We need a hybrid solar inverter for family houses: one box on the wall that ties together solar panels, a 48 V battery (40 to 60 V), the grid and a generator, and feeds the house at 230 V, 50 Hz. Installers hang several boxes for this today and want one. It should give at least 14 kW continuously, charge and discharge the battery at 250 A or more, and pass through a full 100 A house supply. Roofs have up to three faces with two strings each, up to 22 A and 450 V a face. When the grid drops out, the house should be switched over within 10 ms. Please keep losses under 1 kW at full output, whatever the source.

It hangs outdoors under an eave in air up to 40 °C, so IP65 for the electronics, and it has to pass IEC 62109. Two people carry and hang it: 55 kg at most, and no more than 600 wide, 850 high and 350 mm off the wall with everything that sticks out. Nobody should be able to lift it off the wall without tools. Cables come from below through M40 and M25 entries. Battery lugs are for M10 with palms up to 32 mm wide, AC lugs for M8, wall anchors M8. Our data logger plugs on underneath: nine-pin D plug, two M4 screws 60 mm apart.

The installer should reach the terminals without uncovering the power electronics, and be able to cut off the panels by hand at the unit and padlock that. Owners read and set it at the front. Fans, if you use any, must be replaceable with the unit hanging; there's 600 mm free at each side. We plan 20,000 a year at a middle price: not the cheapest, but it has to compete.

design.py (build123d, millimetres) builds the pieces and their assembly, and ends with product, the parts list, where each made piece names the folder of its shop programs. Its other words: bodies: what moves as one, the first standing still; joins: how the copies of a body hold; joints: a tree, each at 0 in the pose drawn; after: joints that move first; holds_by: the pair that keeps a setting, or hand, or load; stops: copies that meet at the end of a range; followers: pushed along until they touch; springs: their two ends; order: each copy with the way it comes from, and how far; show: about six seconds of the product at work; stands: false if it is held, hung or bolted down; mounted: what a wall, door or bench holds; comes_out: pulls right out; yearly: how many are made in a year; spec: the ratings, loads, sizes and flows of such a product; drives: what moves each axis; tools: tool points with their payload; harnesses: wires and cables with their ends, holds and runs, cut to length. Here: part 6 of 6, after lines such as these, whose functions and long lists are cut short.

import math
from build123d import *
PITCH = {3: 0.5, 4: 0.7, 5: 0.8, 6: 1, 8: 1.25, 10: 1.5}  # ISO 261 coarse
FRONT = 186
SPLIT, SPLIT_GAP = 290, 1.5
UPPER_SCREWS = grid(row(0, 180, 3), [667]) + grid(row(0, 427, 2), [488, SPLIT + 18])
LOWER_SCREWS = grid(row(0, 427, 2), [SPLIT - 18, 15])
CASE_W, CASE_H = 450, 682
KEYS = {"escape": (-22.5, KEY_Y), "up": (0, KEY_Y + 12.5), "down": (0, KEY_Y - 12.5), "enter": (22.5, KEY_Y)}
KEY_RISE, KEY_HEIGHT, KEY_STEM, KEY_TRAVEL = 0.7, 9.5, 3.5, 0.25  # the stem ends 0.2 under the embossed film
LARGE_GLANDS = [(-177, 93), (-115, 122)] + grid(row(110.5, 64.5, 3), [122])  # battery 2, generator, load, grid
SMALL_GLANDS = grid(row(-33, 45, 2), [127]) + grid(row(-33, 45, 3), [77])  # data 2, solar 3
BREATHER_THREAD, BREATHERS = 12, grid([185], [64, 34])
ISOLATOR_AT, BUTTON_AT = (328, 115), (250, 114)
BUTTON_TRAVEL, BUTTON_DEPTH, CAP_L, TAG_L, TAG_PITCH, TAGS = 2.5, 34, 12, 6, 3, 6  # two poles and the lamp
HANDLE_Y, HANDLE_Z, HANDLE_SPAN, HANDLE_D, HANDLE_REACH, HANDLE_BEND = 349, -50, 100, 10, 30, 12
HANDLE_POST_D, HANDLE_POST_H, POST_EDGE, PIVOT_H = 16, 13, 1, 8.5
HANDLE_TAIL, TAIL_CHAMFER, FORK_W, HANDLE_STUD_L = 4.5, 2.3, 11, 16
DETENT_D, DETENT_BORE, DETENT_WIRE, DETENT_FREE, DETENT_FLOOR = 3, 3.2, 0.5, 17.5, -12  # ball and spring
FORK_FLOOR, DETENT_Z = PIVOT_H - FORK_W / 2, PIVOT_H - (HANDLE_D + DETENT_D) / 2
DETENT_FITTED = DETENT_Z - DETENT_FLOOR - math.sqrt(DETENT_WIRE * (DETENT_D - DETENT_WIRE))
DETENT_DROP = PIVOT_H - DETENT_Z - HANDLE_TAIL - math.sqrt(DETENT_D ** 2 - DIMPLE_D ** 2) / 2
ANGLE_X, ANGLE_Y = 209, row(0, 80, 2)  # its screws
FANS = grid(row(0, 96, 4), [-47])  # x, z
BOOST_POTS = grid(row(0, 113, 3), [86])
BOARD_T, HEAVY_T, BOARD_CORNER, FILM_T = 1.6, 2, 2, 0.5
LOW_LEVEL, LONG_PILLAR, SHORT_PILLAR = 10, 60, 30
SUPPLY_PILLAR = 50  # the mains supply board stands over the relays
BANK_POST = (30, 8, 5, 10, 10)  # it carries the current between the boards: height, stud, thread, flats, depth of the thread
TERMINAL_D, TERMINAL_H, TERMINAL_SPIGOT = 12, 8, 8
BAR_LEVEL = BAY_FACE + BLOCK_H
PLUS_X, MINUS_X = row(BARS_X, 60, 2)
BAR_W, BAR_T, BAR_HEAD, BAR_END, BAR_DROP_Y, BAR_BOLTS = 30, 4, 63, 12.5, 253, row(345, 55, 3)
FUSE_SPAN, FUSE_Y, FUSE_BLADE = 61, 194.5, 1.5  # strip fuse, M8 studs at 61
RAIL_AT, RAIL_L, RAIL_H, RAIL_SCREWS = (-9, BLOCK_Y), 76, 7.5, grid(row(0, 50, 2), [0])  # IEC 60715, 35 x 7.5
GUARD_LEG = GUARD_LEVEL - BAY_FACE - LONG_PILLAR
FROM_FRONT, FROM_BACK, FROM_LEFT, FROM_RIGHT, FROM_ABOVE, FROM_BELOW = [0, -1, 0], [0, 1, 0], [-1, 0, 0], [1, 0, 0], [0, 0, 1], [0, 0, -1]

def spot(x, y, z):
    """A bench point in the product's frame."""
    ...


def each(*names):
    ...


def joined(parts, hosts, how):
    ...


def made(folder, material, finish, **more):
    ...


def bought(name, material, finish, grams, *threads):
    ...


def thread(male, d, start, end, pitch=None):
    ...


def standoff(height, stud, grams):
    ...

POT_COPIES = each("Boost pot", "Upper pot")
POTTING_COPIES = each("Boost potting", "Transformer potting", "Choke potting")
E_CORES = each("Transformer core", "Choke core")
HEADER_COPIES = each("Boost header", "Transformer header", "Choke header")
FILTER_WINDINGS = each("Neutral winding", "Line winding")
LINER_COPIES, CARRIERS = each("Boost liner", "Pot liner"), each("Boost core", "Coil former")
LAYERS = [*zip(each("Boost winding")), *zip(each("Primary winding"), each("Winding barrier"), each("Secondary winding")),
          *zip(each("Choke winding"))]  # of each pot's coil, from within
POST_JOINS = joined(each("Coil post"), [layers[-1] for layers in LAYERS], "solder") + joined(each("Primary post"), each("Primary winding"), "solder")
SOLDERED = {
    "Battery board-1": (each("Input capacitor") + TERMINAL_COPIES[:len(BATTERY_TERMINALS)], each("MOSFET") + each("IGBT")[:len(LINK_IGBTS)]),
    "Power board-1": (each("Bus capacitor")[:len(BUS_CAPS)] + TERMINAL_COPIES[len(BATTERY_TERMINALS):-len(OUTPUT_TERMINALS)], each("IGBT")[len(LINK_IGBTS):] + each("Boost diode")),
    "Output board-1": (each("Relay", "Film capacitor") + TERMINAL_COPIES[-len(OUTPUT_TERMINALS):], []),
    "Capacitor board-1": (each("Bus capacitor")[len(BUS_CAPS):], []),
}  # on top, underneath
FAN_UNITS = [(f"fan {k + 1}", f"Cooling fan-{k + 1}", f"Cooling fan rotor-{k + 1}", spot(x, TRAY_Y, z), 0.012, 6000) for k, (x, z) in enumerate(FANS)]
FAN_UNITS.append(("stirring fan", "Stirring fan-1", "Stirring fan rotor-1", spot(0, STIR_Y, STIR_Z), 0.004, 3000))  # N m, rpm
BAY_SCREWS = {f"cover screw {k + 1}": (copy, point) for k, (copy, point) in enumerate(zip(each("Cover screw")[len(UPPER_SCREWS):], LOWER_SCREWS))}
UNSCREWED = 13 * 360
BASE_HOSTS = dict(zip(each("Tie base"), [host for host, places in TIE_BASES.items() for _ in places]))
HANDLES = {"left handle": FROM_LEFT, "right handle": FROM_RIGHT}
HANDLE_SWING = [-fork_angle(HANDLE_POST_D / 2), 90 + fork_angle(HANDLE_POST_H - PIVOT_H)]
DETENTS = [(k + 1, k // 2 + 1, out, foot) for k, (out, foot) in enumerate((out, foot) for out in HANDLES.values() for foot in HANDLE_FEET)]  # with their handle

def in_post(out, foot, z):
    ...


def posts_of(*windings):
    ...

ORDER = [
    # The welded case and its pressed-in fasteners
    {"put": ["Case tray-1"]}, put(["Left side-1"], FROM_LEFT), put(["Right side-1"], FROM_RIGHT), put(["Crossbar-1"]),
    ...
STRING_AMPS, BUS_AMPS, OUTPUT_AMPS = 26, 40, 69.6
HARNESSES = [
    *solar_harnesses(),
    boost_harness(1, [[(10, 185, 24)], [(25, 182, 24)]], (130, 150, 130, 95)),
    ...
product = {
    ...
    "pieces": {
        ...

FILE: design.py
        "Bank post": bought("male-female hexagon standoff M5 x 30 + 8, 10 across the flats, tinned brass", "brass C360", "tin", 21.8,
                            thread(False, 5, BANK_POST[0], BANK_POST[0] - BANK_POST[-1]), thread(True, 5, 0, -BANK_POST[1])),
        "Bank screw": {"bought": "ISO7045 M4x8"},
        "Board terminal": bought("solder-in screw terminal M5, 12 x 8, tinned", "brass C360", "tin", 7, thread(False, 5, TERMINAL_H, -HEAVY_T)),
        "Long pillar": standoff(LONG_PILLAR, 8, 21.5),
        "Supply pillar": standoff(SUPPLY_PILLAR, 8, 17.9),
        "Guard pillar": standoff(GUARD_LEG, 6, 19.2),
        "Wire pillar": standoff(SHORT_PILLAR, 8, 10.8),
        "Short pillar": standoff(SHORT_PILLAR, 6, 10.6),
        "Board screw": {"bought": "ISO7045 M4x8"},
        "Output board": made("output_board", "FR4", "green"),
        "Relay": bought("board power relay 100 A 277 V, coil 12 V 1.9 W", "PBT-GF30 V0", "black plastic", 100),
        "Film capacitor": bought("AC filter film capacitor 30 uF 350 V, 57.5 x 35 x 50", "PP", "#3c78b4 plastic", 115),
        "Filter core": made("filter_core", "ceramic ferrite MnZn", "#d8b820 plastic"),
        "Neutral winding": made("neutral_winding", "copper winding", "copper"),
        "Line winding": made("line_winding", "copper winding", "copper"),
        "Filter base": made("filter_base", "aramid paper", "#d9cfb4 plastic"),
        "Filter pin": made("filter_pin", "copper ETP", "tin"),
        "Control board": made("control_board", "FR4", "green"),
        "Auxiliary board": made("auxiliary_board", "FR4", "green"),
        "Comms board": made("comms_board", "FR4", "green"),
        "Mains supply board": made("mains_supply_board", "FR4", "green"),
        "Bay plate": made("bay_plate", "galvanised steel DX51D", "zinc steel"),
        "Bay screw": {"bought": "ISO7045 M4x8"},
        "Rail": bought(f"DIN rail 35 x 7.5, slotted, {RAIL_L} long", "galvanised steel DX51D", "zinc steel", 27),
        "Rail screw": {"bought": "ISO7045 M4x6"},
        "Rail terminal": bought("three-wire feed-through terminal for 35 mm rail, takes 10 mm2, 57 A 800 V", "PA6-GF30 V0", "light grey plastic", 30),
        "End stop": bought("clip-on end clamp for 35 mm rail", "PA6", "grey plastic", 6),
        "DC terminal block": made("battery_block", "PBT-GF30 V0", "black plastic"),
        "AC terminal block": made("ac_block", "PBT-GF30 V0", "black plastic"),
        "Block screw": {"bought": "ISO7045 M4x8"},
        "DC stud": {"bought": "ISO4017 M10x25"},
        "DC washer": bought("conical washer DIN 6796 M10", "spring steel", "zinc steel", 6.4),
        "DC nut": {"bought": "ISO4032 M10"},
        "AC stud": {"bought": "ISO4017 M8x20"},
        "AC washer": bought("conical washer DIN 6796 M8", "spring steel", "zinc steel", 3.1),
        "AC nut": {"bought": "ISO4032 M8"},
        "Plus bar": made("plus_bar", "copper ETP", "tin"),
        "Minus bar": made("minus_bar", "copper ETP", "tin"),
        "Sensor shield": made("sensor_shield", "electrical steel M400-50A", "dark grey"),
        "Fuse bar": made("fuse_bar", "copper ETP", "tin"),
        "AC bar": made("ac_bar", "copper ETP", "tin"),
        "Bar fixing screw": {"bought": "TAPPING 4.2x13"},
        "Primary strap": made("primary_strap", "copper ETP", "tin"),
        "Choke strap": made("choke_strap", "copper ETP", "tin"),
        "Neutral link": made("neutral_link", "copper ETP", "tin"),
        "Bus link": made("bus_link", "copper ETP", "tin"),
        "Joint washer": bought("conical washer DIN 6796 M5", "spring steel", "zinc steel", 0.7),
        "Joint screw": {"bought": "ISO4762 M5x12", "finish": "zinc steel"},
        "Bar insulator": bought("busbar insulator 40 high M8", "BMC", "red plastic", 79.2, thread(False, 8, 40, 26), thread(False, 8, 0, 14)),
        "Insulator bolt": {"bought": "ISO4017 M8x12"},
        "Fuse": bought("strip fuse 400 A 80 V DC, 61 between studs", "copper ETP", "#d9cfb4 plastic", 45),
        "Bar washer": bought("conical washer DIN 6796 M8", "spring steel", "zinc steel", 3.1),
        "Bar bolt": {"bought": "ISO4017 M8x16"},
        "Earth bar": made("earth_bar", "brass C360", "nickel"),
        "Earth bar nut": {"bought": "CLINCH M6"},
        "Neutral bar": made("earth_bar", "brass C360", "nickel"),
        "Neutral insulator": bought("busbar insulator 20 high M6", "BMC", "red plastic", 12, thread(False, 6, 20, 13), thread(False, 6, 0, 7)),
        "Bar foot screw": {"bought": "ISO4762 M6x16", "finish": "zinc steel"},
        "Terminal washer": bought("conical lock washer DIN 6796 M6", "spring steel", "zinc steel", 1.4),
        "Terminal screw": {"bought": "ISO7045 M6x10"},
        "Insulator screw": {"bought": "ISO7045 M6x8"},
        "Guard": made("guard", "PC V0", "clear"),

        "Guard screw": {"bought": "ISO7045 M4x8"},
        "Tie saddle": bought("screw-down cable tie mount 22 x 15, for M4", "PA6", "white plastic", 2.6),
        "Saddle screw": {"bought": "ISO7045 M4x8"},
        "Tie base": bought("self-adhesive cable tie mount 19 x 19", "PA6", "white plastic", 1),
        "Ribbon clamp": bought("screw-down flat cable clamp, to 34 ways", "PA6", "white plastic", 3),
        "Clamp screw": {"bought": "ISO7045 M4x8"},
    },
    "bodies": {
        "case": ["Case tray-1"],
        "knob": ["Isolator shaft-1", "Knob-1", "Knob screw-1"],
        "button": ["Button cap-1"],
        **{name: [copy] for name, copy in zip(HANDLES, each("Handle"))},
        **{f"detent {n}": [f"Detent ball-{n}"] for n, *_ in DETENTS},
        **{f"{key} key": [stem] for key, stem in zip(KEYS, each("Key stem"))},
        **{name: [rotor] for name, _, rotor, *_ in FAN_UNITS},
        "wiring cover": ["Wiring cover-1", "Cover stiffener-2", "Wiring gasket-1", "Bonding stud-4", "Bonding washer-4", "Bonding nut-4",
                         *each("Screw cup")[len(UPPER_SCREWS):]],
        **{name: [copy] for name, (copy, _) in BAY_SCREWS.items()},
    },
    "joins": [
        *joined(each("Left side", "Right side"), ["Case tray-1"], "weld"),  # TIG, tight all along and ground flush
        *joined(each("Left side", "Right side"), ["Crossbar-1"], "weld"),
        *joined(each("Bonding stud"), ["Right side-1", "Right side-1", "Upper cover-1", "Wiring cover-1"], "weld"),  # stud welds
        *joined(each("Display boss"), ["Upper cover-1"], "weld"),
        *joined(each("Cover stiffener", "Tray ledge"), each("Upper cover", "Wiring cover", "Case tray", "Shroud"), "weld"),  # spot welds
        *joined(each("Blind nut"), ["Case tray-1"] * 3 + ["Left side-1", "Right side-1"] * 4, "press"),
        *joined(each("Blind standoff", "Earth stud", "Logger clinch nut"), ["Case tray-1"], "press"),
        *joined(each("Shroud nut", "Tray nut"), ["Shroud-1"], "press"),
        *joined(each("Fan nut"), ["Fan tray-1"] * len(FANS) + ["Fan bracket-1"], "press"),
        *joined(each("Earth bar nut"), ["Bay plate-1"], "press"),
        *joined(each("Angle nut"), each("Backing angle") * len(ANGLE_Y), "press"),
        *joined(each("Handle pin"), each("Handle post"), "press"), ["Button ring-1", "Button-1", "press"],
        *joined(each("Screw cup"), ["Upper cover-1"] * len(UPPER_SCREWS) + ["Wiring cover-1"] * len(LOWER_SCREWS), "press"),  # knurled
        # Thread locker that a hand tool undoes; it also seals the logger's screws
        *joined(each("Fan screw", "Knob screw", "Logger screw"), each("Fan nut", "Isolator shaft", "Logger clinch nut"), "glue"),
        *joined(each("Upper gasket", "Overlay", "Lamp lens", "Alarm lens"), ["Upper cover-1"], "glue"),
        ["Overlay-1", "Screen-1", "glue"], ["Screen gasket-1", "Screen-1", "glue"], ["Wiring gasket-1", "Wiring cover-1", "glue"],
        *joined(each("Screen", "Key switch"), ["Display board-1"], "solder"),
        ["Logger socket-1", "Logger board-1", "solder"], ["Logger gasket-1", "Logger board-1", "glue"],
        *joined(each("Sink gasket", "Insulating sheet"), ["Heat sink-1"], "glue"), ["Sensor shield-1", "Minus bar-1", "glue"],
        *joined(each("Pot gasket"), POT_COPIES, "glue"), *joined(LINER_COPIES, POT_COPIES, "glue"), *joined(POTTING_COPIES, POT_COPIES, "glue"),
        *[[part, potting, "glue"] for layers, header, potting in zip(LAYERS, HEADER_COPIES, POTTING_COPIES) for part in (layers[-1], header)],
        *[[post, header, "glue"] for layers, header in zip(LAYERS, HEADER_COPIES) for post in posts_of(*layers)],
        *[[layer, bed, "glue"] for layers, carrier in zip(LAYERS, CARRIERS) for layer, bed in zip(layers, (carrier, *layers))],  # varnish
        *joined(E_CORES, POTTING_COPIES[len(BOOST_POTS):], "glue"), *joined(each("Winding sensor"), POTTING_COPIES, "glue"),
        *POST_JOINS,
        *[[part, board, "solder"] for board, sides in SOLDERED.items() for parts in sides for part in parts],
        *joined(FILTER_WINDINGS, ["Filter core-1"], "glue"), *joined(each("Filter pin"), FILTER_WINDINGS, "solder"),
        *joined(FILTER_WINDINGS, ["Filter base-1"], "glue"), *joined(each("Filter pin"), ["Output board-1"], "solder"),
        *[[base, f"{host}-1", "glue"] for base, host in BASE_HOSTS.items()],
        *joined(each("End stop"), ["Rail-1"], "clamp"),  # by a steel claw within it
    ],
    "joints": [
        {"name": "isolator", "type": "hinge", "on": "case", "moves": "knob", "at": spot(-CASE_W / 2, *ISOLATOR_AT), "axis": [1, 0, 0], "range": [0, 90],
         "holds_by": ["Isolator-1", "Isolator shaft-1"]},  # the snap action and both stops lie within the switch
        {"name": "button", "type": "slide", "on": "case", "moves": "button", "at": spot(-CASE_W / 2, *BUTTON_AT), "axis": [1, 0, 0], "range": [0, BUTTON_TRAVEL],
         "holds_by": ["Button ring-1", "Button cap-1"]},  # the ring only guides; latch and spring lie within the switch
        *[{"name": f"{key} key", "type": "slide", "on": "case", "moves": f"{key} key", "at": spot(*point, FRONT), "axis": [0, 1, 0], "range": [0, KEY_TRAVEL]}
          for key, point in KEYS.items()],  # a dome within each switch returns it, and the overlay bends with it
        *[{"name": name, "type": "hinge", "on": "case", "moves": name, "at": point, "axis": [0, 0, -1]}
          for name, _, _, point, *_ in FAN_UNITS],  # clockwise from above: the right-hand blades drive the air upward
        *[{"name": name, "type": "screw", "on": "case", "moves": name, "at": spot(*point, FRONT), "axis": FROM_FRONT, "pitch": PITCH[5],
           "range": [0, UNSCREWED], "comes_out": True} for name, (_, point) in BAY_SCREWS.items()],
        {"name": "wiring cover", "type": "slide", "on": "case", "moves": "wiring cover", "at": spot(0, SPLIT / 2, FRONT), "axis": FROM_FRONT, "range": [0, 150],
         "comes_out": True, "after": {name: UNSCREWED for name in BAY_SCREWS}},  # lifted off by hand without a guide, as the upper one is for service
        *[{"name": name, "type": "hinge", "on": "case", "moves": name, "at": in_post(out, (HANDLE_Y, HANDLE_Z), PIVOT_H), "axis": [0, 0, -out[0]],
           "range": HANDLE_SWING, "holds_by": [f"Detent ball-{2 * k}", f"Handle-{k}"]} for k, (name, out) in enumerate(HANDLES.items(), 1)],
        *[{"name": f"detent {n}", "type": "slide", "on": "case", "moves": f"detent {n}", "at": in_post(out, foot, DETENT_Z), "axis": out,
           "range": [(HANDLE_D - FORK_W) / 2, DETENT_DROP]} for n, _, out, foot in DETENTS],
    ],
    "stops": [{"joint": name, "at": end, "between": [f"Handle-{k}", f"Handle post-{2 * k}"]} for k, name in enumerate(HANDLES, 1) for end in HANDLE_SWING],
    "followers": [{"joint": f"detent {n}", "between": [f"Detent ball-{n}", f"Handle-{k}"], "toward": 1} for n, k, *_ in DETENTS],
    "springs": [{"copy": f"Detent spring-{n}", "from": ["case", in_post(out, foot, DETENT_FLOOR)], "to": [f"detent {n}", in_post(out, foot, DETENT_FLOOR + DETENT_FITTED)]}
                for n, _, out, foot in DETENTS],
    "drives": [{"joint": name, "by": [frame, rotor], "rated": torque, "peak": 2 * torque, "speed": 6 * rpm, "brake": False}
               for name, frame, rotor, _, torque, rpm in FAN_UNITS],
    "order": ORDER,
    "show": [
        {"move": dict.fromkeys(HANDLES, 90), "seconds": 0.6},
        {"move": {**dict.fromkeys(HANDLES, 0), "isolator": 90}, "seconds": 0.8},
        {"move": {"button": BUTTON_TRAVEL}, "seconds": 0.4},
        {"light": True, "seconds": 0.5},
        *[{"move": {f"{key} key": travel}, "seconds": 0.15} for key in KEYS for travel in (KEY_TRAVEL, 0)],
        {"move": {name: 1440 for name, *_ in FAN_UNITS}, "seconds": 1.5, "steady": True},
        {"move": {"button": 0}, "seconds": 0.2},
        {"move": {"isolator": 0}, "seconds": 0.5},
        {"move": {name: UNSCREWED for name in BAY_SCREWS}, "seconds": 0.6},
        {"move": {"wiring cover": 150}, "seconds": 1.2},
    ],
    # Supplies
    #   solar    3 x 26 A, 500 V DC    rail terminals, 6 mm2, isolator, 6 mm2, power board; 6 mm2 to and from each boost choke; 44 A in a short
    #   battery  290 A, 40 to 60 V     M10 studs, 400 A fuse, bars 30 x 4, battery board; straps 16 x 3 to both primaries
    #   bus      40 A, 360 to 500 V    secondaries in series through the blocking capacitor, 10 mm2, battery board, two links, power board; two posts, capacitor board
    #   output   69.6 A, 230 V AC      power board, straps 16 x 3, two chokes, 25 mm2, output board
    #   mains    100 A, 230 V AC       relays on the output board, six bars, M8 studs for generator, load and grid; a link to the neutral bar
    #   control  8 A, 12 V             fused tap from the bus, auxiliary board: each of the five fans by its fuse, and through a diode the control rail
    #            3 A, 12 V             fused tap from the battery, auxiliary board: the control rail alone; control board, a fuse for each ribbon
    #                                  the button's second pole switches this supply, and it stops by itself under 39.6 V
    #   waking   1.8 A, 12 V           fused taps from grid and generator, mains supply board, control rail; from the load port it precharges the bus
    #   sensors  1 mA, 3.3 V           two on the sink and one in each transformer, control board; one in each choke, power and battery boards, their ribbons
    #   earth                          earth bar, 16 mm2, earth stud; a strap of 2.5 mm2 to each cover; toothed washers to sink and pots;
    #                                  the comms board's island contact works the installer's neutral-earth contactor in backup
    "harnesses": HARNESSES,
    "stands": False,
    "mounted": ["Wall bracket-1", "Foot-1", "Foot-2"],
    "spec": {
        "grams": 48000,
        "volts": 230, "amps": OUTPUT_AMPS, "watts": 16000, "hz": 50, "cooling": "forced air", "ip": "IP65",
        "watts_lost": 850,  # from the battery; 550 from the sun
        "ka": 6,  # that of the installer's breakers, which protect the three AC ports
        "bil_kv": 4,  # overvoltage category III
        "loads": [{"joint": "left handle", "newtons": 240}],  # half the weight, lifted from its back
        "mates": [
            ["Case tray-1", "gland hole M40", spot(LARGE_GLANDS[0][0], 0, LARGE_GLANDS[0][1]), [0, 0, -1]],
            ["Case tray-1", "gland hole M25", spot(SMALL_GLANDS[0][0], 0, SMALL_GLANDS[0][1]), [0, 0, -1]],
            ["Case tray-1", "gland hole M12", spot(BREATHERS[0][0], 0, BREATHERS[0][1]), [0, 0, -1]],
            ["Large gland-1", "gland M40"], ["Small gland-1", "gland M25"],
            ["Left side-1", "22 mm hole", spot(-CASE_W / 2, *BUTTON_AT), [-1, 0, 0]], ["Button-1", "22 mm device"],
            ["Rail-1", "DIN rail"], ["Rail terminal-1", "DIN foot"],
            ["DC stud-1", "stud M10"], ["AC stud-1", "stud M8"], ["Earth stud-1", "stud M6"],
            ["Fuse-1", "strip fuse 61"], ["Bar insulator-1", "strip holder 61", spot(PLUS_X, FUSE_Y, BAR_LEVEL + BAR_T), FROM_FRONT],
        ],
        "swap": {"pull": [0, 0, 1], "grip": "Handle-1", "release": "wall screws of the two feet", "live": False, "tools": True},
    },
}
